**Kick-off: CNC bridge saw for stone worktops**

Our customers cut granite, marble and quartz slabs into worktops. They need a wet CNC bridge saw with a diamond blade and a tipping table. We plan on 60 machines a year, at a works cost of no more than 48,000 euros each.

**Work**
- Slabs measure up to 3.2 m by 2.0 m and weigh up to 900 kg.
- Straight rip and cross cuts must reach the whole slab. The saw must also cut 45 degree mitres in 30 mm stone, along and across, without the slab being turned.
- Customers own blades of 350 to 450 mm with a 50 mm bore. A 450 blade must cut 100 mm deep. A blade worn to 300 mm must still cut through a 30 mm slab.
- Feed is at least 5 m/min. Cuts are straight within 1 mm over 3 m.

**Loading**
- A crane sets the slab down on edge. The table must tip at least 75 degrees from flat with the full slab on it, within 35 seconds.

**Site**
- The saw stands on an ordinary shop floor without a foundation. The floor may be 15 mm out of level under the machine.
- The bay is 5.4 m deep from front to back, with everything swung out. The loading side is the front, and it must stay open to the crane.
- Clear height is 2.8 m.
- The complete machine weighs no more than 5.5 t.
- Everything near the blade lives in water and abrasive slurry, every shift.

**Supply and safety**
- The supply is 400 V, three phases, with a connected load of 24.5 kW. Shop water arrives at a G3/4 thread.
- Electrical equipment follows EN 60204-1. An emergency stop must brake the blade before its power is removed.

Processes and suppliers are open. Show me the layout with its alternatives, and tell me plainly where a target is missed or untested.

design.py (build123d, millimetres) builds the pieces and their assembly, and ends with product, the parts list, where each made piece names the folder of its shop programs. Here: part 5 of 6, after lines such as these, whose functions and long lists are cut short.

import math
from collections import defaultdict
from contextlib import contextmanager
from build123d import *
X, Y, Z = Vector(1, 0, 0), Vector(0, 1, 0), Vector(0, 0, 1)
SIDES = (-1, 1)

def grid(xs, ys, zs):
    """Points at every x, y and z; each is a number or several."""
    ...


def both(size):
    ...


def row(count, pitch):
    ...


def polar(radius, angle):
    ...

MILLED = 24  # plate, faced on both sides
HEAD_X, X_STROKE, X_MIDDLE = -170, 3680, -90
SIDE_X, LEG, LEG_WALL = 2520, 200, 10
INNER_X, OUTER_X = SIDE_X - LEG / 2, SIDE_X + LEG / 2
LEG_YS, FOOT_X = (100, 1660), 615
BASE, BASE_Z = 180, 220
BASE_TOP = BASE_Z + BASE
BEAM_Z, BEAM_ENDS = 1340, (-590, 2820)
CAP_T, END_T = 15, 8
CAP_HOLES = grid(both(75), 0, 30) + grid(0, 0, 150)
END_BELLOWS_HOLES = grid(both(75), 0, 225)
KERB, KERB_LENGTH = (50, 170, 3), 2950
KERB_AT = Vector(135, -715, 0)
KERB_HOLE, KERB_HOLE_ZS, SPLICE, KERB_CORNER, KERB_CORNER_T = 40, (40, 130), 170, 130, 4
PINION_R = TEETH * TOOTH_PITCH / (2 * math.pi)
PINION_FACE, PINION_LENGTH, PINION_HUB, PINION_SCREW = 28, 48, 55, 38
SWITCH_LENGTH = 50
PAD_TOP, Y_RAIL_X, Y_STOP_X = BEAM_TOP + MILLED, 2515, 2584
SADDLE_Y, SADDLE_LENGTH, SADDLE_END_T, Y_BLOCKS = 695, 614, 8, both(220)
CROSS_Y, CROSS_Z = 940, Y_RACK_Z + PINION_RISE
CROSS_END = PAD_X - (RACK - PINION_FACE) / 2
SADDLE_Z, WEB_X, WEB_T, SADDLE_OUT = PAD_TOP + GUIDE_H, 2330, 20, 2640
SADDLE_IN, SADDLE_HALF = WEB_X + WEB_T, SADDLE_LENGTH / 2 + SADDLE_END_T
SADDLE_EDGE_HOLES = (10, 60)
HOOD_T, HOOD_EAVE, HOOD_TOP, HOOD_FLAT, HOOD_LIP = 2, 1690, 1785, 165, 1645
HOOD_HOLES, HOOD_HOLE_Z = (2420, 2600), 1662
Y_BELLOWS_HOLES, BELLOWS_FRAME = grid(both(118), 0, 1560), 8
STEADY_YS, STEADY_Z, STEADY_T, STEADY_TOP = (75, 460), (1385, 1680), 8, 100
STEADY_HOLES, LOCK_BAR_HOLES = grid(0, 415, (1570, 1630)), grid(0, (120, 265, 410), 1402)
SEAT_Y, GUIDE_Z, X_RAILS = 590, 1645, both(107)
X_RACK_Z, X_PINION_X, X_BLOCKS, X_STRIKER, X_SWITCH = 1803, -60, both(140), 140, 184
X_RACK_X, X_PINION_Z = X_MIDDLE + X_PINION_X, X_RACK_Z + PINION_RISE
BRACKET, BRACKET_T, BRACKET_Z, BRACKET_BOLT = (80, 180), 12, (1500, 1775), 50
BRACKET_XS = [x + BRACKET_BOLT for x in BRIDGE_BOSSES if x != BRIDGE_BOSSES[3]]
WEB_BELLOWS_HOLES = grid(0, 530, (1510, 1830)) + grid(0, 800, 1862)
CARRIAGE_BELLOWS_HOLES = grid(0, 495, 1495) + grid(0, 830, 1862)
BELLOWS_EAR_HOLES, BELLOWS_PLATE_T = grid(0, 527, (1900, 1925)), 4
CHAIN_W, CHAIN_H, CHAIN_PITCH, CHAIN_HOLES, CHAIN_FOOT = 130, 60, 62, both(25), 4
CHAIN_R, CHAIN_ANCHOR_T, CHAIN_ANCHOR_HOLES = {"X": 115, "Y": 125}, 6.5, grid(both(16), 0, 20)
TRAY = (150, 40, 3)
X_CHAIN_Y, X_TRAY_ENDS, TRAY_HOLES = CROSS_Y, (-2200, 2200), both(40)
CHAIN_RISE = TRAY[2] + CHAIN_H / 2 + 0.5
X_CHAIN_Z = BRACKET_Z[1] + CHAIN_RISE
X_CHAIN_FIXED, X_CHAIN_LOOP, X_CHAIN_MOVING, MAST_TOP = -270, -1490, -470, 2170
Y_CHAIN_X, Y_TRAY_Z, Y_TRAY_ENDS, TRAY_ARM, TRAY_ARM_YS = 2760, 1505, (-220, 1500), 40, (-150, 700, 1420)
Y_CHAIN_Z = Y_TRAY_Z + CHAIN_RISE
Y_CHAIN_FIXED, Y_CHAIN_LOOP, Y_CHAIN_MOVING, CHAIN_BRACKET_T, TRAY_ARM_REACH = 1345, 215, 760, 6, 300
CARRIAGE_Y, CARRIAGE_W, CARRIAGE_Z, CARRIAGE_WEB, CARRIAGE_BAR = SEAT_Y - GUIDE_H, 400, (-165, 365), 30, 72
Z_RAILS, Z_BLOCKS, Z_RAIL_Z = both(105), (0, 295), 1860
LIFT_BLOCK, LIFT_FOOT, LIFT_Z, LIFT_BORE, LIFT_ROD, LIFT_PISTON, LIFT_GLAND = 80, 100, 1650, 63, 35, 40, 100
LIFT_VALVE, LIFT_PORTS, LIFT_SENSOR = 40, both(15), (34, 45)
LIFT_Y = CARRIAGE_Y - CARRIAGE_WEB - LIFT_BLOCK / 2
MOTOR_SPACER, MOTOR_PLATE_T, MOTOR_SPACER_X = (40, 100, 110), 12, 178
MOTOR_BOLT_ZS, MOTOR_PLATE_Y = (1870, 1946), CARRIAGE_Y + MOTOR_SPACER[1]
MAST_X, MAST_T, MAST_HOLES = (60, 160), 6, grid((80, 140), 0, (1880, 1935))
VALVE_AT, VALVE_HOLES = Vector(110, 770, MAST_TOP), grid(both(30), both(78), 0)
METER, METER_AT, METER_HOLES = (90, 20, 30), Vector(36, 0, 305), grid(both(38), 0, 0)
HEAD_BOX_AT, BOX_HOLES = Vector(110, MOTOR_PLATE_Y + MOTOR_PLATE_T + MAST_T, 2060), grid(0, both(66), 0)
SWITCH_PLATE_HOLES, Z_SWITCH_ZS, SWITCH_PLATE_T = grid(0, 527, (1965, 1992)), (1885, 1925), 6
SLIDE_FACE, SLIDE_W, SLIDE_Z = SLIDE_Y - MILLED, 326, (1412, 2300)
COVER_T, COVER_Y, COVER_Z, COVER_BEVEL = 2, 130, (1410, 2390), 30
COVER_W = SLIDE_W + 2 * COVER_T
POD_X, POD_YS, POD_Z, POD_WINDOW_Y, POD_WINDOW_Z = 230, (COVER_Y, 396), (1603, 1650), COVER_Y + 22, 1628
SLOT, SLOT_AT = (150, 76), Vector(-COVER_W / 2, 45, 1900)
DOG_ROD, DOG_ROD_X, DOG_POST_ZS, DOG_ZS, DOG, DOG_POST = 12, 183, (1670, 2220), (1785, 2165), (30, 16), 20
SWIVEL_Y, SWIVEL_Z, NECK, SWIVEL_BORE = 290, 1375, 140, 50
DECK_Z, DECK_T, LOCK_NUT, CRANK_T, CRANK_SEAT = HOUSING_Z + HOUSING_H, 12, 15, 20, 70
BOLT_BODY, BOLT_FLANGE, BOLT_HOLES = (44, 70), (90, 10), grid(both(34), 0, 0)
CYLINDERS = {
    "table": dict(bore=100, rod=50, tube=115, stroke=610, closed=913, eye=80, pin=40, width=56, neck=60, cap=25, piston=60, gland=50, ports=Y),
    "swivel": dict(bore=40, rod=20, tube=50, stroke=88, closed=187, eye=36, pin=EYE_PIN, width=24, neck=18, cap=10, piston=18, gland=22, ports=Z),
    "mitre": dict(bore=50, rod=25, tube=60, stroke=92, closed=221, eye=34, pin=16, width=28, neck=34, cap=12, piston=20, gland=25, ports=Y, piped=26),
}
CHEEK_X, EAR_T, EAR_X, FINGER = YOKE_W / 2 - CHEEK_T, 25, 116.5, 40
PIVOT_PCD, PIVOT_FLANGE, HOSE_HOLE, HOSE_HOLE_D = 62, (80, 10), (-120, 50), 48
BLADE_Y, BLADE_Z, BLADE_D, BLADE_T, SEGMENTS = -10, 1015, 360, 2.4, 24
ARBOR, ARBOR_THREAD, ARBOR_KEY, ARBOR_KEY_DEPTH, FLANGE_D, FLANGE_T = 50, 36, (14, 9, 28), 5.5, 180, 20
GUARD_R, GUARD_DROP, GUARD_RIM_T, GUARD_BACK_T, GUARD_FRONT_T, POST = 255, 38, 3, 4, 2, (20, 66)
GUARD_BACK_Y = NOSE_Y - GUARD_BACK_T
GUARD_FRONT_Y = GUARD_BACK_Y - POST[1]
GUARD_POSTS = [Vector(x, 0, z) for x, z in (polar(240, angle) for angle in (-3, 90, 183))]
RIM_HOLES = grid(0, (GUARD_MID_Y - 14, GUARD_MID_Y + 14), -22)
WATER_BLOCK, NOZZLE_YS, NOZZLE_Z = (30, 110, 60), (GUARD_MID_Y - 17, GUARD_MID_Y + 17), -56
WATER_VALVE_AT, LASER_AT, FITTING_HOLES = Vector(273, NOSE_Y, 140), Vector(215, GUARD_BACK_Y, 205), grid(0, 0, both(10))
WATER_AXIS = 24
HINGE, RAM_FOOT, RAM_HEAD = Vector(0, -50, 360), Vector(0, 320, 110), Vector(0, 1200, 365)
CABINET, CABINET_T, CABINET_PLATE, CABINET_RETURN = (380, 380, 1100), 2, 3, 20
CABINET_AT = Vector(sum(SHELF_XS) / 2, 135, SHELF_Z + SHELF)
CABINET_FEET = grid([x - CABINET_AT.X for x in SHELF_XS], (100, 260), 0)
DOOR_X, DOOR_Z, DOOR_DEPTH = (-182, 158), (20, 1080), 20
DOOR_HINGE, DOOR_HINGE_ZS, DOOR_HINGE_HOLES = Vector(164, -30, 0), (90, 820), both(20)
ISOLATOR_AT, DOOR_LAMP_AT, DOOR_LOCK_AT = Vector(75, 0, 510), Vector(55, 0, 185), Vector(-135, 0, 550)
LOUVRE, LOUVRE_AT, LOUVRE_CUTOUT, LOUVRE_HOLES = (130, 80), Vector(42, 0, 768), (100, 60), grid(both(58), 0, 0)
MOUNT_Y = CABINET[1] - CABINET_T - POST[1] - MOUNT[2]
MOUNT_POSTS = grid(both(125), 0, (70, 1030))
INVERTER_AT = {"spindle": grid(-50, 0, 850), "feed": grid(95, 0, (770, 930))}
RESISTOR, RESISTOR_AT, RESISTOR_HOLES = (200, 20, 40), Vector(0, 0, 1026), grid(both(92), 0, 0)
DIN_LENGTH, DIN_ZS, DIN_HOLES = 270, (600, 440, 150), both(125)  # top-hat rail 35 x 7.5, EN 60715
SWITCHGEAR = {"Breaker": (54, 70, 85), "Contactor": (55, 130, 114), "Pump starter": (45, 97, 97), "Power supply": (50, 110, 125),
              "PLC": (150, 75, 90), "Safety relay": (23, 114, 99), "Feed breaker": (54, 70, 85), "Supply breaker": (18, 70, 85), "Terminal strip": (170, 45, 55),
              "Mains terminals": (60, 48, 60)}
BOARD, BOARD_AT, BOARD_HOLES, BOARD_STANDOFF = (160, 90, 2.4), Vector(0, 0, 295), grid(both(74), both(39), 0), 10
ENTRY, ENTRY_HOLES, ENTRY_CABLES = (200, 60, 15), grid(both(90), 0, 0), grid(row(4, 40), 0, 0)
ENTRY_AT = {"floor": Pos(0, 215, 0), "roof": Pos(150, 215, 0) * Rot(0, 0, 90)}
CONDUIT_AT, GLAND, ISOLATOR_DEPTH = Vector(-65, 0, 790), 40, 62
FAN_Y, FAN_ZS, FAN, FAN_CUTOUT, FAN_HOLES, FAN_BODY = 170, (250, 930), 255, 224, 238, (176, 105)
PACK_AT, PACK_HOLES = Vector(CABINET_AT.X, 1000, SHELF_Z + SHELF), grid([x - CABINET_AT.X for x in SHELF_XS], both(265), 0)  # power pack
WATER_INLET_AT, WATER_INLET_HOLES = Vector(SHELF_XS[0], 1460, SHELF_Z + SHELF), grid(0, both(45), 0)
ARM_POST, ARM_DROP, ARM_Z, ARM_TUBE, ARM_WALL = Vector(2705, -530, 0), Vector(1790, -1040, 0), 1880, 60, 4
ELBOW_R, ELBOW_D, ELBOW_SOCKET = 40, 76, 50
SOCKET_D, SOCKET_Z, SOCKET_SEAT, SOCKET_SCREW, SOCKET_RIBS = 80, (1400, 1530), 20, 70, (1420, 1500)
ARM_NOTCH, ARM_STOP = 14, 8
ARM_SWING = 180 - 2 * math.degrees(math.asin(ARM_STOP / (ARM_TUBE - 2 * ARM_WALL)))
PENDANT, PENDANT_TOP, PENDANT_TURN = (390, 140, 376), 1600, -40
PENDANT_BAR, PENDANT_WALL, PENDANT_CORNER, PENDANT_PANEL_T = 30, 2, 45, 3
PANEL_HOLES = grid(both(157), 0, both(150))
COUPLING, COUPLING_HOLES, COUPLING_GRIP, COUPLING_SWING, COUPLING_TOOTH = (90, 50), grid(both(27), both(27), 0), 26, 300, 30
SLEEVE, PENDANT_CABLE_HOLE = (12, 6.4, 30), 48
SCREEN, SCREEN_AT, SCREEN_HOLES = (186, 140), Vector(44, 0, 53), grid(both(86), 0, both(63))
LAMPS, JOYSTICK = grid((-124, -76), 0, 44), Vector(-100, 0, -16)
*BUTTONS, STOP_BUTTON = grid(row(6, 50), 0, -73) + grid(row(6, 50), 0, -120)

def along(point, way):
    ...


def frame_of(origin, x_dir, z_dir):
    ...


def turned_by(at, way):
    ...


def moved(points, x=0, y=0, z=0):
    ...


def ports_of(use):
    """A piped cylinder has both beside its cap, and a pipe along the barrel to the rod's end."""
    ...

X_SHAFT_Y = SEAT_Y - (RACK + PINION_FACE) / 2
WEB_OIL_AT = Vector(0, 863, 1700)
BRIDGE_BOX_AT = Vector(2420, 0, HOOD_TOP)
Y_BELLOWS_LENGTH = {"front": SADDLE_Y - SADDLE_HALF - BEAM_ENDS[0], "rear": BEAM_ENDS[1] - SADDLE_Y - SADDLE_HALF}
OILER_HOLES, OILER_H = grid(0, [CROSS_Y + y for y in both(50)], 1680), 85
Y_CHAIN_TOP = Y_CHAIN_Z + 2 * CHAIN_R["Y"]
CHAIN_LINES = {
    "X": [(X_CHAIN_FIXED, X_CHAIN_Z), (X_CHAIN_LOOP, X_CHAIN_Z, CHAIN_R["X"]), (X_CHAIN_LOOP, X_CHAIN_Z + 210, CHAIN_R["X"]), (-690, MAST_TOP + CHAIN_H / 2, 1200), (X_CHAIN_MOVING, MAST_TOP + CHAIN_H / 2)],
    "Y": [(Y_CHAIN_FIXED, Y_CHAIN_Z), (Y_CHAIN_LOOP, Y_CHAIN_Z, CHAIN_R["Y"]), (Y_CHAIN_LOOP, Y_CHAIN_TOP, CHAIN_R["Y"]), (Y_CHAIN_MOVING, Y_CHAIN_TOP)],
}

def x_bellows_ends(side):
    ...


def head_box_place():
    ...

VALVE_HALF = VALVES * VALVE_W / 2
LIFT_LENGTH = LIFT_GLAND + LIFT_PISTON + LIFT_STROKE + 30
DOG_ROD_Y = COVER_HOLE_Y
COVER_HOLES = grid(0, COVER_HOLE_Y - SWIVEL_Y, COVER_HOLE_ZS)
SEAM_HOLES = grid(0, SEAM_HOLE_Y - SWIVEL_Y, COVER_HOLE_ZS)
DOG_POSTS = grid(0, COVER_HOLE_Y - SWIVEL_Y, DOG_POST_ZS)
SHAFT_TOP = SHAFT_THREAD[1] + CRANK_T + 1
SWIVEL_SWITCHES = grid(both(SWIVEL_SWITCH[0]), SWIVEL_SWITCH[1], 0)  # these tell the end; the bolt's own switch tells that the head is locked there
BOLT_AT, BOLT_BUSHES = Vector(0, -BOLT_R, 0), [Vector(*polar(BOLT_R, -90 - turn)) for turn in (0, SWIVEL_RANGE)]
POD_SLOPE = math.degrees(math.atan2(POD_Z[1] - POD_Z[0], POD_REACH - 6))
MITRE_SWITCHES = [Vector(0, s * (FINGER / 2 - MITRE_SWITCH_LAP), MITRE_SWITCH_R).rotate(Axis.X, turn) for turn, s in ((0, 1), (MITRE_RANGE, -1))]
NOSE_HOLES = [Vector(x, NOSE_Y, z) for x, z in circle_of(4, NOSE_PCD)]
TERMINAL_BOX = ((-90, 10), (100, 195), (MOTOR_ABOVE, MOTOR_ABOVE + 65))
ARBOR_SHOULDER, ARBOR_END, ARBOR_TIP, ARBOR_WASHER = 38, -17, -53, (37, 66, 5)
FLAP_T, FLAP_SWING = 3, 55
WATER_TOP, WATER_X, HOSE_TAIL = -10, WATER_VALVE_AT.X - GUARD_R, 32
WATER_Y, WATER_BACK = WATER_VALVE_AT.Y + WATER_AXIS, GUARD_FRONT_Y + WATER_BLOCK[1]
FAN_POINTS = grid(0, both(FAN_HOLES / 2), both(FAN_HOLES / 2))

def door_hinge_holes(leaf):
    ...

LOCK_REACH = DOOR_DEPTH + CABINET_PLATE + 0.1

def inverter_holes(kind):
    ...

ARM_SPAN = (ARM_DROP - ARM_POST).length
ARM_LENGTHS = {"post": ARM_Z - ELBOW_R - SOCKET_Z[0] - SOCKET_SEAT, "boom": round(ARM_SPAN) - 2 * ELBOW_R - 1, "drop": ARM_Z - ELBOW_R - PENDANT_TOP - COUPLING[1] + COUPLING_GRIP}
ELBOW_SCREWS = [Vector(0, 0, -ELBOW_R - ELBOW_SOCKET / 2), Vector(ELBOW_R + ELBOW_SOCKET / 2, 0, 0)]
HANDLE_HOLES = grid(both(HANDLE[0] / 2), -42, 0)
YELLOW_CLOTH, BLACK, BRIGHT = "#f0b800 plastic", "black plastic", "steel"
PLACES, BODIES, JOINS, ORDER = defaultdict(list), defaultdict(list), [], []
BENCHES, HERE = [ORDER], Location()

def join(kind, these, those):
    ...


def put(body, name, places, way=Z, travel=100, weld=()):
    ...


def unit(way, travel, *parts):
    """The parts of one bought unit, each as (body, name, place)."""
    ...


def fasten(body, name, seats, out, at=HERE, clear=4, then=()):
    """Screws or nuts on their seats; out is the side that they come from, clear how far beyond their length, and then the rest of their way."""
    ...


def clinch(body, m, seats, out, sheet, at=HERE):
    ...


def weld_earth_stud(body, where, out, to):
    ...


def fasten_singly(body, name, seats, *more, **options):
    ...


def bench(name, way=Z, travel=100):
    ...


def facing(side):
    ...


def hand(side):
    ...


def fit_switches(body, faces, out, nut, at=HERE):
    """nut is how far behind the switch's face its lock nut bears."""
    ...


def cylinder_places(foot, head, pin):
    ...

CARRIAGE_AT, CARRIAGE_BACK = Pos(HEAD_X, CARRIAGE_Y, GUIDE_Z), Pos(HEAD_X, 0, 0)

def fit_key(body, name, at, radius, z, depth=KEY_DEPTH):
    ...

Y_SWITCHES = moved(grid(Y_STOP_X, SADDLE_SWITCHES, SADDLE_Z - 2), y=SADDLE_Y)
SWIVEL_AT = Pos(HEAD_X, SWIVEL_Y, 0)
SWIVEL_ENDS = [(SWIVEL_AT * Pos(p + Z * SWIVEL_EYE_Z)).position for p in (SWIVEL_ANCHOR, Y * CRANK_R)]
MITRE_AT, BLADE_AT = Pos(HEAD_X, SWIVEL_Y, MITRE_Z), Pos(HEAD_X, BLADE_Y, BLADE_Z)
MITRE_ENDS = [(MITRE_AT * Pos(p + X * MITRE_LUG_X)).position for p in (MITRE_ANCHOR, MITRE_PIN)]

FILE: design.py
def fit_blade_and_guard():
    at, arbor = BLADE_AT, BLADE_AT * frame_of((0, 0, 0), Z, Y)
    with bench("guard", -Y, 150):
        back = put("cradle", "Guard back", at)
        put("cradle", "Guard post", [at * along(p + Y * GUARD_BACK_Y, -Y) for p in GUARD_POSTS], -Y, weld=back)
        with bench("guard rim", -Y):
            rim = put("cradle", "Guard rim", at)
            for s in SIDES:
                clinch("cradle", 5, moved(RIM_HOLES, x=s * (GUARD_R - GUARD_RIM_T)), -X * s, rim, at)
        join("weld", rim, back)
        for s, name, place in zip(SIDES, ("Laser", "Water valve"), (LASER_AT, WATER_VALVE_AT)):
            put("cradle", name, at * Pos(place), Y * s)
            fasten("cradle", "Cap screw M5x12", moved(FITTING_HOLES, y=-s * GUARD_BACK_T), -Y * s, at * Pos(place))
    fasten("cradle", "Cap screw M8x16", moved(NOSE_HOLES, y=-GUARD_BACK_T), -Y, at)
    fit_key("spindle", "Arbor key", arbor, ARBOR / 2, ARBOR_SHOULDER / 2, ARBOR_KEY_DEPTH)
    put("spindle", "Inner flange", arbor * Pos(0, 0, BLADE_T / 2), -Y)
    put("spindle", "Blade", arbor, -Y)
    put("spindle", "Outer flange", arbor * along((0, 0, -BLADE_T / 2), -Z), -Y)
    put("spindle", "Arbor washer", arbor * along((0, 0, -BLADE_T / 2 - FLANGE_T), -Z), -Y, 50)
    put("spindle", "Arbor nut", arbor * along((0, 0, -BLADE_T / 2 - FLANGE_T - ARBOR_WASHER[2]), -Z), -Y, 50)
    with bench("water block", [-Z * 20, X * 220]):
        put("cradle", "Water block", at * Pos(GUARD_R, 0, 0))
        put("cradle", "Nozzle", [at * Pos(GUARD_R, y, NOZZLE_Z) for y in NOZZLE_YS], -X, 20)
        put("cradle", "Hose tail", at * Pos(GUARD_R + WATER_X, WATER_Y, WATER_TOP), Z, 20)
        fasten("cradle", "Set screw M12x10", [(GUARD_R + WATER_X, WATER_BACK + 3, NOZZLE_Z)], Y, at)
    fasten("cradle", "Cap screw M5x35", moved(RIM_HOLES, x=GUARD_R + WATER_BLOCK[0]), X, at)
    put("cradle", "Flap", at * Pos(-GUARD_R, 0, 0), -X)
    put("cradle", "Flap strip", at * Pos(-GUARD_R - FLAP_T, 0, 0), -X)
    fasten("cradle", "Button screw M5x12", moved(RIM_HOLES, x=-GUARD_R - 2 * FLAP_T), -X, at)
    put("cradle", "Guard front", at, -Y)
    seats = moved(GUARD_POSTS, y=GUARD_FRONT_Y - GUARD_FRONT_T)
    fasten("cradle", "Button screw M8x16", seats[::2], -Y, at)
    fasten("cradle", "Knob M8x16", seats[1:2], -Y, at)


def weld_pod(s, wall):
    at = Pos(HEAD_X + s * COVER_W / 2, sum(POD_YS) / 2, 0) * facing(s)
    pod = put("slide", "Pod", at, X * s, weld=wall)
    put("slide", "Pod lid", at * Pos(0, 0, POD_Z[1]) * Rot(0, POD_SLOPE, 0), weld=pod)

def fit_head_cover():
    at, half = SWIVEL_AT, COVER_W / 2
    with bench("cover side", -X, 120):
        left = put("slide", "Cover side", at * Pos(-half, 0, 0))
        put("slide", "Seam strip", at * Pos(COVER_T - half, 0, 0), X, weld=left)
        weld_pod(-1, left)
        join("snap", put("slide", "Slot grommet", at * frame_of(SLOT_AT, Z, -X), -X, 20), left)
    fasten("slide", "Button screw M6x12", moved(COVER_HOLES, x=-half), -X, at)
    with bench("head cover", -Y, 350):
        cover = put("slide", "Head cover", at)
        put("slide", "Cover brow", at, weld=cover)
        put("slide", "Cover top", at, weld=cover)
        weld_pod(1, cover)
        put("slide", "Cover skirt", Pos(HEAD_X, COVER_Y, 0), -Y, weld=cover)
    fasten("slide", "Button screw M6x12", moved(COVER_HOLES, x=half), X, at)
    fasten("slide", "Button screw M5x8", moved(SEAM_HOLES, x=-half), -X, at)
    put("slide", "Dog post", [at * frame_of(p + X * SLIDE_W / 2, Z, X) for p in DOG_POSTS], X, 30)
    rod = Pos(HEAD_X + DOG_ROD_X, DOG_ROD_Y, 0)
    put("slide", "Dog", [rod * Pos(0, 0, z) for z in DOG_ZS], X)
    put("slide", "Dog rod", rod * Pos(0, 0, DOG_POST_ZS[0]), Z, 620)
    fasten("slide", "Set screw M6x10", grid(DOG_ROD / 2 + 10, 0, DOG_POST_ZS), X, rod)
    fasten("slide", "Knob M6x10", grid(0, -DOG_ROD / 2 - 10, DOG_ZS), -Y, rod)
    plate = Pos(HEAD_X + CARRIAGE_W / 2, 0, 0)
    put("carriage", "Switch plate", plate, X)
    fasten("carriage", "Cap screw M6x16", moved(SWITCH_PLATE_HOLES, x=SWITCH_PLATE_T), X, plate)
    fit_switches("carriage", grid(0, DOG_ROD_Y, Z_SWITCH_ZS), X, SWITCH_PLATE_T, plate)


def fit_junction_box(body, at):
    put(body, "Junction box", at, turned_by(at, Z))
    fasten(body, "Cap screw M4x8", moved(BOX_HOLES, z=4), Z, at)


def fit_bellows_and_hoods():
    for s in SIDES:
        x = s * SIDE_X
        for e, end, tip in zip(SIDES, Y_BELLOWS_LENGTH, BEAM_ENDS):
            at = Pos(x, tip, 0) * facing(-e)
            put("frame", "End plate", at * Pos(0, 0, BEAM_Z), Y * e)
            fasten("frame", "Button screw M10x20", moved(CAP_HOLES, y=-END_T, z=BEAM_Z), -Y, at)
            join("glue", *zip(unit(Z, 150, ("bridge", f"Pleated bellows {end}", at), ("frame", "Y bellows frame", at))))
            fasten("frame", "Button screw M8x16", moved(END_BELLOWS_HOLES, y=-END_T, z=BEAM_Z), -Y, at)
            fasten_singly("bridge", "Cap screw M6x16", moved(Y_BELLOWS_HOLES, y=Y_BELLOWS_LENGTH[end] + SADDLE_END_T), Y, at)
        at = Pos(0, SADDLE_Y, 0) * facing(s)
        with bench(f"{hand(s)} hood", Z, 200):
            hood = put("bridge", "Hood", at)
            put("bridge", "Hood side", at * Pos(SADDLE_OUT - HOOD_T, 0, 0), X * s, weld=hood)
            if s > 0:
                clinch("bridge", 4, moved(BOX_HOLES, *(BRIDGE_BOX_AT - Z * HOOD_T)), -Z, hood, at)
        for e in SIDES:
            fasten("bridge", "Button screw M6x12", grid(HOOD_HOLES, e * (SADDLE_HALF + HOOD_T), HOOD_HOLE_Z), Y * e, at)
        start, _ = x_bellows_ends(s)
        put("carriage", "Bellows plate", Pos(start - (s + 1) * BELLOWS_PLATE_T / 2, 0, 0), X * s)
        join("glue", *zip(unit([-Y * 250, Z * 600], 0, ("bridge", f"Pleated bellows {hand(s)}", HERE), ("carriage", "X bellows frame", Pos(start + (s - 1) * BELLOWS_FRAME / 2, 0, 0)))))
        fasten("carriage", "Cap screw M6x20", moved(BELLOWS_EAR_HOLES, x=start + s * BELLOWS_FRAME), X * s)
        for seat, away in zip(moved(CARRIAGE_BELLOWS_HOLES, x=start - s * BELLOWS_PLATE_T), ([-Z * 150], ())):
            fasten("carriage", "Cap screw M6x10", [seat], -X * s, then=away)
        fasten_singly("bridge", "Cap screw M6x30", moved(WEB_BELLOWS_HOLES, x=s * SADDLE_IN), X * s)
    fit_junction_box("bridge", Pos(BRIDGE_BOX_AT + Y * SADDLE_Y))
    at = Pos(-WEB_X, 0, 0)
    with bench("steady", X, 100):
        plate = put("bridge", "Steady plate", at)
        put("bridge", "Steady front", at * Pos(0, STEADY_YS[0] - STEADY_T, 0), -Y, weld=plate)
        put("bridge", "Steady rear", at * Pos(0, STEADY_YS[1], 0), Y, weld=plate)
        put("bridge", "Lock bar", at, -X)
        fasten("bridge", "Cap screw M10x25", moved(LOCK_BAR_HOLES, x=STEADY_T), X, at)
    fasten("bridge", "Cap screw M10x25", moved(STEADY_HOLES, x=STEADY_T), X, at, STEADY_TOP)


CHAIN_AT = {"X": Pos(0, X_CHAIN_Y, 0), "Y": Pos(Y_CHAIN_X, 0, 0) * Rot(0, 0, 90)}


def fit_chain(axis, away, fixed, moving, then=()):
    at, (start, *_, end) = CHAIN_AT[axis], CHAIN_LINES[axis]
    anchors = [at * Pos(start[0], 0, start[1] - CHAIN_RISE) * facing(s) * Pos(0, -TRAY[0] / 2, 0) for s in SIDES]
    unit([Z * 50, away * 200], 0, (moving, f"Energy chain {axis}", at), *[(fixed, "Chain anchor", place) for place in anchors])
    for place, way_on in zip(anchors, ((), then)):
        fasten(fixed, "Button screw M5x8", CHAIN_ANCHOR_HOLES, -Y, place, then=way_on)
    fasten(moving, "Button screw M6x10", grid(end[0] - CHAIN_PITCH / 2, CHAIN_HOLES, end[1] - CHAIN_H / 2 + CHAIN_FOOT), Z, at)


def fit_x_chain():
    put("carriage", "Mast", CARRIAGE_BACK, Y, 200)
    fasten("carriage", "Cap screw M10x16", moved(MAST_HOLES, y=MOTOR_PLATE_Y + MOTOR_PLATE_T + MAST_T), Y, CARRIAGE_BACK)
    fit_junction_box("carriage", CARRIAGE_BACK * head_box_place())
    put("carriage", "Valve block", CARRIAGE_BACK * Pos(VALVE_AT))
    fasten("carriage", "Cap screw M6x16", moved(VALVE_HOLES, z=10), Z, CARRIAGE_BACK * Pos(VALVE_AT))
    fit_chain("X", Y, "bridge", "carriage", [-Z * 400])


def fit_y_chain():
    put("bridge", "Chain bracket", HERE, X, 150)
    fasten("bridge", "Cap screw M8x20", grid(SADDLE_OUT + CHAIN_BRACKET_T, SADDLE_EDGE_HOLES, SADDLE_Z + MILLED / 2), X, Pos(0, SADDLE_Y, 0))
    fit_chain("Y", X, "frame", "bridge")


def fit_panel_parts(body, name, points, t, at):
    """22 mm fittings in a panel whose face is y = 0 and looks toward -y."""
    put(body, name, [at * frame_of(p, X, -Y) for p in points], turned_by(at, -Y), 60)
    put(body, "Panel nut", [at * along(p + Y * t, Y) for p in points], turned_by(at, Y), 55)


DIN_ROWS = (("Breaker", "Contactor", "Contactor", "Pump starter", "Power supply"), ("PLC", "Safety relay", "Feed breaker"), ("Supply breaker", "Terminal strip", "Mains terminals"))


def din_places():
    for z, names in zip(DIN_ZS, DIN_ROWS):
        widths = [SWITCHGEAR[name][0] + 1 for name in names]
        yield [(name, Vector(sum(widths[:k]) + (widths[k] - sum(widths)) / 2, 0, z)) for k, name in enumerate(names)]


def build_mounting_plate(at):
    weld_earth_stud("frame", "plate", -Y, put("frame", "Mounting plate", at))
    for kind, places in INVERTER_AT.items():
        put("frame", f"{kind.title()} inverter", [at * Pos(p) for p in places], -Y)
        fasten("frame", "Cap screw M5x8", [p + hole - Y * 3 for p in places for hole in inverter_holes(kind)], -Y, at)
    put("frame", "Braking resistor", at * Pos(RESISTOR_AT), -Y)
    fasten("frame", "Cap screw M5x8", moved(RESISTOR_HOLES, y=-3), -Y, at * Pos(RESISTOR_AT))
    for z, units in zip(DIN_ZS, din_places()):
        rail = put("frame", "DIN rail", at * Pos(0, 0, z), -Y)
        fasten("frame", "Button screw M5x6", grid(DIN_HOLES, -1, z), -Y, at)
        for name, p in units:
            join("snap", put("frame", name, at * Pos(p), -Y, 30), rail)
    board = at * frame_of(BOARD_AT, X, -Y)
    put("frame", "Standoff", [board * Pos(p) for p in BOARD_HOLES], -Y, 12)
    put("frame", "Valve board", board * Pos(0, 0, BOARD_STANDOFF), -Y)
    fasten("frame", "Cap screw M3x6", moved(BOARD_HOLES, z=BOARD_STANDOFF + BOARD[2]), Z, board)


ENTRY_PLACES = {end: Pos(CABINET_AT + Z * z) * ENTRY_AT[end] for end, z in (("floor", CABINET_PLATE), ("roof", CABINET[2]))}


def fit_cabinet():
    at, (w, d, h) = Pos(CABINET_AT), CABINET
    with bench("cabinet", [Z * 4, X * 500]):
        shell = put("frame", "Cabinet shell", at)
        put("frame", "Cabinet post", [at * along(p + Y * (d - CABINET_T), -Y) for p in MOUNT_POSTS], -Y, weld=shell)
        walls = shell + put("frame", "Cabinet side", at, X, weld=shell)
        ends = put("frame", "Cabinet floor", at, -Z, weld=walls) + put("frame", "Cabinet roof", at * Pos(0, 0, h - CABINET_PLATE), weld=walls)
        front = put("frame", "Cabinet front", at, -Y, weld=walls + ends)
        weld_earth_stud("frame", "floor", Z, ends[:1])
        clinch("frame", 5, moved(door_hinge_holes(1), y=CABINET_PLATE), Y, front, at)
        clinch("frame", 4, [p for z in FAN_ZS for p in moved(FAN_POINTS, w / 2 - CABINET_T, FAN_Y, z)], -X, walls[1:], at)
        for place, end in zip(ENTRY_PLACES.values(), ends):
            clinch("frame", 5, moved(ENTRY_HOLES, z=-CABINET_PLATE), -Z, [end], place)
            put("frame", "Cable entry", place, Z, 40)
            fasten("frame", "Cap screw M5x20", moved(ENTRY_HOLES, z=ENTRY[2]), Z, place, 30)
        with bench("mounting plate", -Y, 400):
            build_mounting_plate(at * Pos(0, MOUNT_Y, 0))
        fasten("frame", "Cap screw M8x16", moved(MOUNT_POSTS, y=MOUNT_Y), -Y, at)
    for s, feet in zip(SIDES, (CABINET_FEET[:2], CABINET_FEET[2:])):
        fasten("frame", "Bolt M8x12", moved(feet, z=CABINET_PLATE), Z, at, 40, [-X * s * 60, -Y * 400])
    for name, z in zip(("Filter fan", "Outlet filter"), FAN_ZS):
        put("frame", name, at * Pos(w / 2, FAN_Y, z), X, 130)
        fasten("frame", "Button screw M4x10", moved(FAN_POINTS, w / 2 + 6, FAN_Y, z), X, at)
    face = at * Pos(0, -DOOR_DEPTH, 0)
    with bench("door", [X * 8, -Y * 100]):
        door = put("door", "Door", at)
        weld_earth_stud("door", "door", Y, door)
        join("glue", door, put("door", "Door seal", at, Y))
        louvre = face * Pos(LOUVRE_AT)
        clinch("door", 4, moved(LOUVRE_HOLES, y=CABINET_T), Y, door, louvre)
        put("door", "Louvre", louvre, -Y, 40)
        fasten("door", "Button screw M4x10", moved(LOUVRE_HOLES, y=-4), -Y, louvre)
        put("door", "Isolator", face * frame_of(ISOLATOR_AT, X, -Y), -Y, 40)
        put("door", "Isolator body", face * frame_of(ISOLATOR_AT + Y * CABINET_T, X, Y), Y, 40)
        fit_panel_parts("door", "Lamp", [DOOR_LAMP_AT], CABINET_T, face)
        put("door", "Conduit gland", face * along(CONDUIT_AT, -Y), -Y, 30)
        put("door", "Gland nut", face * along(CONDUIT_AT + Y * CABINET_T, Y), Y, 30)
        lock = face * frame_of(DOOR_LOCK_AT, X, -Y)
        unit(-Y, 60, ("door", "Lock housing", lock), ("door lock", "Lock spindle", lock))
        put("door", "Panel nut", face * along(DOOR_LOCK_AT + Y * CABINET_T, Y), Y, 40)
        put("door lock", "Lock cam", lock, Y, 20)
        fasten("door lock", "Button screw M5x10", [(0, 0, -LOCK_REACH - 3)], -Z, lock)
        for z in DOOR_HINGE_ZS:
            place = at * Pos(DOOR_HINGE + Z * z)
            unit(X, 60, ("frame", "Cabinet leaf", place), ("door", "Door leaf", place))
        fasten("door", "Cap screw M5x10", moved(door_hinge_holes(0), y=CABINET_T), Y, face)
    fasten("frame", "Cap screw M5x35", moved(door_hinge_holes(1), y=DOOR_HINGE.Y), -Y, at)
    put("frame", "Power pack", Pos(PACK_AT), X, 400)
    fasten("frame", "Bolt M8x16", moved(PACK_HOLES, z=6), Z, Pos(PACK_AT))
    put("frame", "Water inlet", Pos(WATER_INLET_AT))
    fasten("frame", "Bolt M8x16", moved(WATER_INLET_HOLES, z=6), Z, Pos(WATER_INLET_AT))


PENDANT_AT = Pos(ARM_DROP + Z * (PENDANT_TOP - PENDANT[2] / 2)) * Rot(0, 0, PENDANT_TURN)
PLUNGER_AT = ARM_POST + Vector(0, -SOCKET_D / 2, SOCKET_Z[0] + SOCKET_SCREW)


def screw_through_profile(points, at):
    put("pendant", "Sleeve", [at * along(p - Z * PENDANT_WALL, -Z) for p in points], turned_by(at, -Z), 35)
    fasten("pendant", "Cap screw M6x40", moved(points, z=-PENDANT_WALL - SLEEVE[2]), -Z, at)


def build_pendant():
    at, (w, d, h) = PENDANT_AT, PENDANT
    right, front, top = turned_by(at, X), turned_by(at, -Y), at * Pos(0, 0, h / 2)
    head = put("pendant", "Pendant head", top)
    join("snap", put("pendant", "Pendant grommet", top * along((0, 0, -PENDANT_BAR), -Z), -Z, PENDANT_BAR + 10), head)
    unit(Z, 60, ("pendant", "Coupling flange", top), ("pendant arm", "Coupling neck", top))
    screw_through_profile(COUPLING_HOLES, top)
    for s in SIDES:
        put("pendant", "Pendant corner", at * facing(s) * Pos(w / 2, 0, h / 2), right * s, 30)
        side = at * Pos(s * w / 2, 0, 0) * Rot(0, 90 * s, 0)
        put("pendant", "Pendant side", side, -Z, 30)
        put("pendant", "Handle", side * Pos(0, HANDLE_HOLES[0].Y, 0), right * s)
        screw_through_profile(HANDLE_HOLES, side)
    with bench("pendant foot", -Z, 30):
        put("pendant", "Pendant rail", at * Rot(180, 0, 0) * Pos(0, 0, h / 2))
        for s in SIDES:
            put("pendant", "Pendant corner", at * Rot(180, 0, 0) * facing(s) * Pos(w / 2, 0, h / 2), right * s, 30)
    face = at * Pos(0, -d / 2 - PENDANT_PANEL_T, 0)
    clinch("pendant", 4, moved(SCREEN_HOLES, y=PENDANT_PANEL_T), Y, put("pendant", "Pendant panel", at * Pos(0, -d / 2, 0), front), face * Pos(SCREEN_AT))
    for name, points in (("Lamp", LAMPS), ("Joystick", [JOYSTICK]), ("Button", BUTTONS), ("Stop button", [STOP_BUTTON])):
        fit_panel_parts("pendant", name, points, PENDANT_PANEL_T, face)
    join("glue", *zip(unit(front, 60, ("pendant", "Screen case", face * Pos(SCREEN_AT)), ("pendant", "Screen glass", face * Pos(SCREEN_AT)))))
    fasten("pendant", "Button screw M4x12", moved(SCREEN_HOLES, y=-7), -Y, face * Pos(SCREEN_AT))
    put("pendant", "Pendant back", at * Rot(0, 0, 180) * Pos(0, -d / 2, 0), -front)
    for s in SIDES:
        fasten("pendant", "Tapping screw 4.2x16", moved(PANEL_HOLES, y=s * (d / 2 + PENDANT_PANEL_T)), Y * s, at)


def fit_pendant():
    way = (ARM_DROP - ARM_POST).normalized()
    elbows = [frame_of(p + Z * ARM_Z, way * s, Z) for p, s in ((ARM_POST, 1), (ARM_DROP, -1))]
    put("pendant arm", "Arm post", Pos(ARM_POST + Z * (SOCKET_Z[0] + SOCKET_SEAT)) * Rot(0, 0, -ARM_SWING / 2), Z, 150)
    fasten("frame", "Cap screw M8x16", [ARM_POST + Vector(SOCKET_D / 2, 0, SOCKET_Z[0] + SOCKET_SEAT + ARM_NOTCH / 2)], X)
    unit(-Y, 30, ("frame", "Plunger body", along(PLUNGER_AT, -Y)), ("plunger", "Plunger pin", along(PLUNGER_AT, -Y)))
    put("pendant arm", "Elbow", elbows[0], Z, 80)
    put("pendant arm", "Arm boom", along(ARM_POST + Z * ARM_Z + way * (ARM_SPAN - ARM_LENGTHS["boom"]) / 2, way), way, 80)
    put("pendant arm", "Elbow", elbows[1], way, 80)
    put("pendant arm", "Arm drop", along(ARM_DROP + Z * (ARM_Z - ELBOW_R), -Z), -Z, 80)
    for at in elbows:
        fasten("pendant arm", "Set screw M8x8", moved(ELBOW_SCREWS, y=-ELBOW_D / 2), -Y, at)
    with bench("pendant", -Z, 60):
        build_pendant()
    fasten("pendant arm", "Set screw M8x8", [(0, ARM_TUBE / 2 + 8, PENDANT[2] / 2 + COUPLING[1] - COUPLING_GRIP / 2)], Y, PENDANT_AT, 150)


def bolt_kerb(points, out, at):
    fasten("frame", "Bolt M8x16", [p + out * KERB_CORNER_T for p in points], out, at)
    fasten("frame", "Nut M8", [p - out * KERB[2] for p in points], -out, at)


def lay_kerb():
    middle, reach, names = Pos(KERB_AT + Y * (KERB[0] + KERB_LENGTH / 2)), KERB[0] + KERB_LENGTH / 2, []
    for e in SIDES:
        edge = middle * facing(e) * Pos(0, -reach, 0)
        for s in SIDES:
            names += put("frame", "Kerb", edge * Pos(s * KERB_LENGTH / 2, 0, 0), -Y * e)
        put("frame", "Kerb splice", edge, -Y * e)
        bolt_kerb(grid(both(KERB_HOLE), 0, KERB_HOLE_ZS), -Y, edge)
        names += put("frame", "Kerb", middle * facing(e) * Pos(-KERB_LENGTH - KERB_CORNER_T, 0, 0) * Rot(0, 0, -90), -X * e)
    for e in SIDES:
        for flip in (HERE, Pos(0, 0, KERB[1]) * Rot(0, 180, 0)):
            corner = middle * facing(e) * flip * Pos(-KERB_LENGTH, -reach, 0)
            put("frame", "Kerb corner", corner, Z, 200)
            bolt_kerb(grid(KERB_HOLE, 0, KERB_HOLE_ZS), -Y, corner)
            bolt_kerb(grid(-KERB_CORNER_T, KERB[0] + KERB_HOLE, KERB_HOLE_ZS), -X, corner)
    return names


def copies(name, shape):
    return [place * shape for place in PLACES[name]]


def joint(name, kind, on, moves, at, axis, span=None, **more):
    return {"name": name, "type": kind, "on": on, "moves": moves, "at": list(at), "axis": list(axis), **({"range": list(span)} if span else {}), **more}


def cylinder_joints(name, use, on, barrel, rod, ends, pin):
    """The barrel swings on its foot, and the rod slides in it."""
    length, closed = (ends[1] - ends[0]).length, CYLINDERS[use]["closed"]
    return [joint(f"{name} swing", "hinge", on, barrel, ends[0], pin), joint(f"{name} stroke", "slide", barrel, rod, ends[0], (ends[1] - ends[0]).normalized(), (closed - length, closed - length + CYLINDERS[use]["stroke"]))]


# Cables and hoses, by the corners of their ways; inside covers and behind the frame

LINES = {"spindle": (22, "black rubber"), "x motor": (11, "black rubber"), "y motor": (11, "black rubber"), "water": (22, "#4a4e48 rubber"),
         "pressure": (11, "black rubber"), "return": (11, "black rubber"), "control": (13, "#505458 rubber")}  # side by side in the chains, front to rear
LEAD, HOSE, RAM_HOSE, OIL_LINE, WIRE, LOOM = (4.5, "black rubber"), (8, "black rubber"), (13, "black rubber"), (4, "clear"), (3, "#24408c plastic"), (10, "black rubber")
MAINS, CONDUIT, PENDANT_CABLE, EARTH = (25, "black rubber"), (36, BLACK), (12, "#505458 rubber"), (6, "#7ab020 plastic")
PAIR = both(WIRE[0])  # two wires, out and back
HEAD, CAB = SWIVEL_AT.position, CABINET_AT
MAST_Z, GANGWAY_Y, LOOP_X, LOOP_BOW = MAST_TOP + CHAIN_H / 2, 580, -240, 150
SLOT_LANES = [Vector(x, y, z) for x, ys, z in ((0, both(12), 40), (-17, row(5, 10), 10), (-24, row(7, 6), -10)) for y in ys]  # two thick lines, five hoses, seven leads
BORE_LANES = {"spindle": (-3, 13), "water": (0, -13), "mitre 1": (-16, -12), "mitre 2": (-19, -3), "lead 1": (13, -1), "lead 2": (18, -7), "lead 3": (19, -1), "lead 4": (18, 5)}


def cable(kind, *legs):
    """Each leg is a body and its corners; a corner is (x, y, z), or that and its radius."""
    corners = [(body, Vector(*tuple(p)[:3]), (*p, 3.2 * kind[0])[3]) for body, points in legs for p in points]
    runs = [b - a for (_, a, _), (_, b, _) in zip(corners, corners[1:])]
    wanted = [0, *(r * math.tan(math.radians(a.get_angle(b)) / 2) for (*_, r), a, b in zip(corners[1:], runs, runs[1:])), 0]
    shares = [min(1, (run.length - 0.5) / (a + b + 1e-9)) for run, a, b in zip(runs, wanted, wanted[1:])]
    reaches = [0, *(reach * min(a, b) for reach, a, b in zip(wanted[1:], shares, shares[1:])), 0]
    through = []
    for k, run in enumerate(runs):
        way = run.normalized()
        for end, sign in ((k, 1), (k + 1, -1)):
            if sign > 0 or reaches[end] > 0.1 or end == len(runs):
                through.append([corners[end][0], list(corners[end][1] + way * sign * reaches[end]), list(way)])
    return {"d": kind[0], "finish": kind[1], "through": through}


def on(body, *points, at=Vector()):
    return body, [Vector(p) + at for p in points]


def lane(name):
    widths = [d + 0.7 for d, _ in LINES.values()]
    k = list(LINES).index(name)
    return sum(widths[:k]) + (widths[k] - sum(widths)) / 2


def through_y_chain(name):
    x, y = Y_CHAIN_X + lane(name), X_CHAIN_Y + lane(name)
    return [on("frame", (x, Y_TRAY_ENDS[1] + 130, Y_CHAIN_Z), (x, Y_TRAY_ENDS[1], Y_CHAIN_Z)), ("bridge", [(x, *p) for p in CHAIN_LINES["Y"]]), on("bridge", (x, y, Y_CHAIN_TOP))]


def into_x_tray(name):
    return on("bridge", *grid((SADDLE_IN, X_TRAY_ENDS[1]), X_CHAIN_Y + lane(name), X_CHAIN_Z))


def through_x_chain(y):
    return "carriage", [(x, y, *rest) for x, *rest in CHAIN_LINES["X"]]


def to_the_mast(name):
    return [*through_y_chain(name), into_x_tray(name), through_x_chain(X_CHAIN_Y + lane(name))]


def out_of_roof(name, k, foot, *inside):
    """From the cabinet, where it turns upward at the height foot, along the tray arms to the rear end of the Y tray."""
    hole, x, z = (ENTRY_PLACES["roof"] * Pos(ENTRY_CABLES[k])).position, Y_CHAIN_X + TRAY[0] / 2 + 75 - 20 * k, Y_TRAY_Z + LINES[name][0] / 2
    rise = hole.Z + 140 - 20 * k
    return on("frame", *moved(inside, *CAB), (hole.X, hole.Y, foot + CAB.Z), (hole.X, hole.Y, rise), (x, TRAY_ARM_YS[1], z), (x, TRAY_ARM_YS[2], z), (x + 40, Y_TRAY_ENDS[1] + 130, Y_CHAIN_Z))


def into_the_cover(k, z):
    """The loop at the left of the head bows forward, and has slack for the whole lift; k is the place in the bundle."""
    x, y, low = SLOT_LANES[k] + Vector(LOOP_X, SLOT_AT.Y, SLOT_AT.Z)
    return [on("carriage", (HEAD_X + x, GANGWAY_Y - 70, z)), on("slide", (x, y - LOOP_BOW, z + 50), (x, y - LOOP_BOW, low + 100), (x, y, low), (SLOT_AT.X + 30, y, low), at=HEAD)]


def down_the_swivel(k, name):
    x, y = BORE_LANES[name]
    return [on("slide", (x, y, SLOT_AT.Z + SLOT_LANES[k].Z), (x, y, SWIVEL_Z + SHAFT_TOP + 60), at=HEAD), on("yoke", (x, y, SWIVEL_Z + SHAFT_TOP), at=HEAD)]


def from_head_box(k):
    z = HEAD_BOX_AT.Z - 20 + 6 * k
    return on("carriage", (HEAD_BOX_AT.X - 45, HEAD_BOX_AT.Y + 30, z), (20, HEAD_BOX_AT.Y + 30, z), (20, GANGWAY_Y, z), (LOOP_X, GANGWAY_Y, z), at=X * HEAD_X), z


def from_valve(k, to_x):
    x, y, z = VALVE_AT.X - 30 + 10 * k, GANGWAY_Y + 25 - 10 * k, MAST_Z + 5
    return on("carriage", (x, VALVE_AT.Y - VALVE_HALF, z), (x, y, z), (to_x, y, z), at=X * HEAD_X)


def round_the_deck(down, end, way):
    """Inside the cover: clear of the crank at down, and under the deck to end, which looks toward way."""
    z = (end + way * 22).Z
    return on("slide", (-90, -60, 1850), Vector(down) + Z * 1750, Vector(down) + Z * z, *([end + way * 22] if way == -Z else []), end, at=HEAD)


def port_stub(place, use, k, reach):
    port = ports_of(use)[k]
    return [(place * Pos(p)).position for p in (port + CYLINDERS[use]["ports"] * reach, port)]


def power_lines():
    y = {name: X_CHAIN_Y + lane(name) for name in LINES}
    left, box = HEAD_X + LOOP_X + 12, BRIDGE_BOX_AT + Y * SADDLE_Y
    yield cable(LINES["spindle"], out_of_roof("spindle", 0, 1045, (-50, 155, 984), (-50, 155, 1045)), *to_the_mast("spindle"), on("carriage", (left, y["spindle"], MAST_Z)), *into_the_cover(0, MAST_Z),
                *down_the_swivel(0, "spindle"), on("yoke", (*BORE_LANES["spindle"], 172), (-55, 55, 105), (-55, 55, 8), at=MITRE_AT.position),
                on("cradle", (-55, BLADE_Y - SWIVEL_Y + TERMINAL_BOX[1][1], 8), at=MITRE_AT.position))  # its loop passes the mitre axis, so that tilting only bends it
    yield cable(LINES["x motor"], out_of_roof("x motor", 1, 1030, (75, 195, 985), (75, 195, 1030)), *to_the_mast("x motor"),
                on("carriage", (-305, y["x motor"], MAST_Z), (-305, 840, MAST_Z), (-305, 815, 2150), (-305, 815, 2113)))
    yield cable(LINES["y motor"], out_of_roof("y motor", 2, 860, (95, 163, 800), (95, 105, 800), (150, 105, 860)), *through_y_chain("y motor"), into_x_tray("y motor"),
                on("bridge", (2120, y["y motor"], X_CHAIN_Z + 45), (2000, 1030, X_CHAIN_Z + 45), (1900, 1030, BRACKET_Z[1] - 30), (200, 1030, BRACKET_Z[1] - 30), (90, 1140, 1680), (90, 1140, 1575)))
    yield cable(LINES["control"], out_of_roof("control", 3, 330, (100, 288, 177), (100, 288, 230)), *through_y_chain("control"), on("bridge", (box.X + 25, y["control"], box.Z + 50), box + Vector(25, 58, 50)))
    yield cable(LINES["control"], on("bridge", box + Vector(-5, 58, 45), (box.X - 5, y["control"], box.Z + 45)), into_x_tray("control"), through_x_chain(y["control"]),
                on("carriage", (60, y["control"], MAST_Z), (60, y["control"], HEAD_BOX_AT.Z), (HEAD_X + HEAD_BOX_AT.X, 850, HEAD_BOX_AT.Z), HEAD_BOX_AT + Vector(HEAD_X, 70, 0)))
    side, coils = HEAD_BOX_AT + Vector(45, 45, 35), VALVE_AT + Vector(60, 0, 105)
    yield cable(LOOM, on("carriage", side, side + X * 50, coils + X * 35, coils, at=X * HEAD_X))


INDEX_PORT = BOLT_AT + Vector(BOLT_BODY[0] / 2, 0, DECK_Z - 30)


def water_and_oil():
    hole, bore, valve = MITRE_AT.position + Vector(CHEEK_X, *HOSE_HOLE), BORE_LANES["water"], WATER_VALVE_AT + Y * WATER_AXIS
    yield cable(LINES["water"], on("frame", (70, 0, 30), (150, 0, 30), (150, 170, 200), at=WATER_INLET_AT), *to_the_mast("water"),
                on("carriage", (HEAD_X + LOOP_X + 10, X_CHAIN_Y + lane("water"), MAST_Z + 20)), *into_the_cover(1, MAST_Z + 22), *down_the_swivel(1, "water"),
                on("yoke", (*bore, 1205), (20, HOSE_HOLE[0], 1215), at=HEAD), on("yoke", hole, hole + X * 45),
                ("cradle", [(*(BLADE_AT.position + p), 75) for p in ((250, 150, 280), (400, 100, 270), (400, valve.Y, valve.Z), valve + X * 30)]))
    yield cable(LINES["water"], on("cradle", valve - Z * 34, (valve.X, valve.Y, WATER_TOP + HOSE_TAIL), at=BLADE_AT.position))
    for k, name in enumerate(("pressure", "return")):
        x, port = Y_CHAIN_X + lane(name), HEAD_X + VALVE_AT.X - 15 + 30 * k
        yield cable(LINES[name], on("frame", (x, PACK_AT.Y - 160, PACK_AT.Z + 440), *grid(x, (PACK_AT.Y - 160, Y_TRAY_ENDS[1] + 130), 1150)), *to_the_mast(name),
                    on("carriage", *grid(port, (X_CHAIN_Y + lane(name), VALVE_AT.Y + VALVE_HALF), MAST_Z)))
    for k, x in enumerate(LIFT_PORTS):
        yield cable(HOSE, from_valve(5 + k, x), on("carriage", (HEAD_X + x, LIFT_Y + LIFT_BLOCK / 2, LIFT_Z + LIFT_LENGTH + LIFT_VALVE / 2)))
    swivel, mitre = cylinder_places(*SWIVEL_ENDS, Z)[0], cylinder_places(*MITRE_ENDS, -X)[0]
    for k in (0, 1):
        stub = port_stub(swivel, "swivel", k, 28)
        yield cable(HOSE, from_valve(k, LOOP_X), *into_the_cover(4 + k, MAST_Z - 15), on("slide", HEAD + Vector(-90, 30, 1800), (stub[0].X, stub[0].Y, 1700)), on("swivel cylinder", *stub))
        name = f"mitre {k + 1}"
        yield cable(HOSE, from_valve(2 + k, LOOP_X), *into_the_cover(2 + k, MAST_Z - 25), *down_the_swivel(2 + k, name),
                    on("yoke", (*BORE_LANES[name], 1325), at=HEAD), on("mitre cylinder", *port_stub(mitre, "mitre", k, 40)))
    yield cable(HOSE, from_valve(4, LOOP_X), *into_the_cover(6, MAST_Z - 35), round_the_deck((125, INDEX_PORT.Y, 0), INDEX_PORT, X))
    for j, s in enumerate(SIDES):
        ram = cylinder_places(RAM_FOOT + X * s * FOOT_X, RAM_HEAD + X * s * FOOT_X, -X * s)[0]
        for k in (0, 1):
            n, stub = 2 * j + k, port_stub(ram, "table", k, 60 + 20 * k)
            start, y, z = PACK_AT + Vector(-150, -205 + 22 * n, 360), LEG_YS[0] + BASE / 2 + RAM_HOSE[0] / 2, BASE_TOP - 20 - 16 * n
            behind_beam = [(INNER_X - 30, start.Y, z), (INNER_X - 30, y, z), (stub[0].X, y, z), (stub[0].X, y + 20, RAM_FOOT.Z + 30)]
            yield cable(RAM_HOSE, on("frame", start, start - X * 70, (start.X - 70, start.Y, z), *behind_beam), on(f"{hand(s)} ram", *stub))

def guide_oil():
    """The oiler feeds the Y blocks and pinions, and by the X chain the distributor on the carriage."""
    oiler = Vector(BRACKET_XS[-1] + 100, CROSS_Y - 48, OILER_HOLES[0].Z + OILER_H - 10)
    ends = [*(Vector(Y_RAIL_X, SADDLE_Y + y, SADDLE_Z) for y in Y_BLOCKS), Vector(CROSS_END - PINION_FACE / 2, CROSS_Y, CROSS_Z + PINION_R + 8)]
    for s in SIDES:
        for k, end in enumerate(ends):
            wall, start = WEB_OIL_AT + Vector(0, *polar(4, 120 * k)), oiler + Vector(0, 5 * k, 2.5 * s)
            run = [] if s > 0 else grid((2250, -2250), 860, BRACKET_Z[1] + 4 + 5 * k)
            yield cable(OIL_LINE, on("bridge", start, start + X * 25, *run, wall + X * s * (WEB_X - 25), wall + X * s * end.X, (s * end.X, end.Y, wall.Z), (s * end.X, end.Y, end.Z)))
    y, low, meter = X_CHAIN_Y + lane("y motor"), X_CHAIN_Z - 20, (CARRIAGE_AT * Pos(METER_AT + Y * METER[1] / 2)).position
    top, foot = (meter + Z * v for v in both(-METER[2] / 2))
    yield cable(OIL_LINE, on("bridge", (oiler.X, y, oiler.Z), (oiler.X + 30, y, oiler.Z), (oiler.X + 30, y, low), (0, y, low), (X_CHAIN_FIXED + 100, y, X_CHAIN_Z)), through_x_chain(y),
                on("carriage", (HEAD_X, y, MAST_Z), (HEAD_X, 800, MAST_Z), (HEAD_X, 800, top.Z + 35), top + Z * 35, top))
    over, before = GUIDE_Z + CARRIAGE_Z[1] + 15, CARRIAGE_Y - CARRIAGE_BAR - 8
    for s, block_x, rail_x in zip(SIDES, X_BLOCKS, Z_RAILS):
        for k, z in enumerate(X_RAILS):
            start = foot + Vector(s * (8 + 8 * k), -4, 0)
            yield cable(OIL_LINE, on("carriage", start, (start.X, start.Y, GUIDE_Z + z), (HEAD_X + block_x - s * 56, start.Y, GUIDE_Z + z)))
        for k, z in enumerate(Z_BLOCKS):
            start, end, beside = top + X * s * (16 + 14 * k), Vector(HEAD_X + rail_x, before, GUIDE_Z + z + 56), HEAD_X + s * (LIFT_BLOCK / 2 + 7)
            down = [] if k else [(beside, start.Y - 35, over), (beside, before, over), (beside, before, end.Z + 30)]
            yield cable(OIL_LINE, on("carriage", start, (start.X, start.Y, over), *down, (end.X, end.Y, min(over, end.Z + 30)), end))
    start = meter + Vector(-24, METER[1] / 2, 5)
    yield cable(OIL_LINE, on("carriage", start, start + Y * 14, (HEAD_X + X_PINION_X, X_SHAFT_Y + PINION_FACE / 2, X_PINION_Z + PINION_R + 8)))


def leads():
    box = BRIDGE_BOX_AT + Y * SADDLE_Y
    for s, face in zip(SIDES, Y_SWITCHES):
        yield cable(LEAD, on("bridge", face + Z * SWITCH_LENGTH, face + Z * 120, box + Vector(0, 3 * s, -55), box + Y * 3 * s))
    yield cable(LEAD, on("bridge", (BRACKET_XS[-1] + 100, CROSS_Y + 30, 1748), (2312, CROSS_Y + 30, 1748), (2312, 872, 1760), (2312, 872, 1840), (2390, 872, 1840), (2390, box.Y + 58, 1840)))
    side = HEAD_BOX_AT + Vector(HEAD_X + 45, 30, 0)
    for k, z in enumerate(Z_SWITCH_ZS):
        tail = Vector(HEAD_X + CARRIAGE_W / 2 + SWITCH_LENGTH, DOG_ROD_Y, z)
        yield cable(LEAD, on("carriage", tail, tail + X * 20, (tail.X + 20, side.Y, side.Z + 10 * k), side + Z * 10 * k))
    for k, x in enumerate(both(X_SWITCH)):
        tail = Vector(HEAD_X + x, CARRIAGE_Y + 2 - SWITCH_LENGTH, GUIDE_Z)
        z = side.Z - 25 + 8 * k
        yield cable(LEAD, on("carriage", tail, tail - Y * 20, (tail.X, tail.Y - 20, z), (tail.X, GANGWAY_Y - 20, z), (20, GANGWAY_Y + 20, z), (20, side.Y, z), (side.X, side.Y, z)))
    sensor, z = Vector(0, LIFT_Y + LIFT_SENSOR[0] / 2, LIFT_Z + LIFT_LENGTH + LIFT_VALVE + 30), HEAD_BOX_AT.Z + 35
    yield cable(LEAD, on("carriage", sensor, (0, GANGWAY_Y, sensor.Z), (20, side.Y, sensor.Z), (20, side.Y, z), (HEAD_BOX_AT.X - 45, side.Y, z), at=X * HEAD_X))
    tail = Z * (DECK_Z + DECK_T + 1.5 - SWITCH_LENGTH)
    under_deck = [round_the_deck((s * 152, -18, 0), face + tail, -Z) for s, face in zip(SIDES, SWIVEL_SWITCHES)] + [round_the_deck((140, INDEX_PORT.Y, 0), INDEX_PORT - Z * 25, X)]
    for k, end in enumerate(under_deck):
        start, z = from_head_box(4 + k)
        yield cable(LEAD, start, *into_the_cover(11 + k, z), end)
    switches = [on("yoke", p + X * (CHEEK_X + SWITCH_LENGTH + 25), p + X * (CHEEK_X + SWITCH_LENGTH - 1.5), at=MITRE_AT.position) for p in MITRE_SWITCHES]
    fittings = [on("cradle", p + Vector(0, 60, 50), p + Z * 30, p, at=BLADE_AT.position) for p in (LASER_AT + Vector(-21, -LASER_AT.Y, 28), WATER_VALVE_AT + Vector(2, WATER_AXIS, 44))]
    for k, end in enumerate(switches + fittings):
        (start, z), name = from_head_box(k), f"lead {k + 1}"
        hole = MITRE_AT.position + Vector(CHEEK_X, *HOSE_HOLE) + Vector(0, *polar(14, 180 + 30 * k))
        yield cable(LEAD, start, *into_the_cover(7 + k, z), *down_the_swivel(7 + k, name), on("yoke", (*BORE_LANES[name], 1190), at=HEAD), on("yoke", hole - X * 110, hole + X * 75), end)
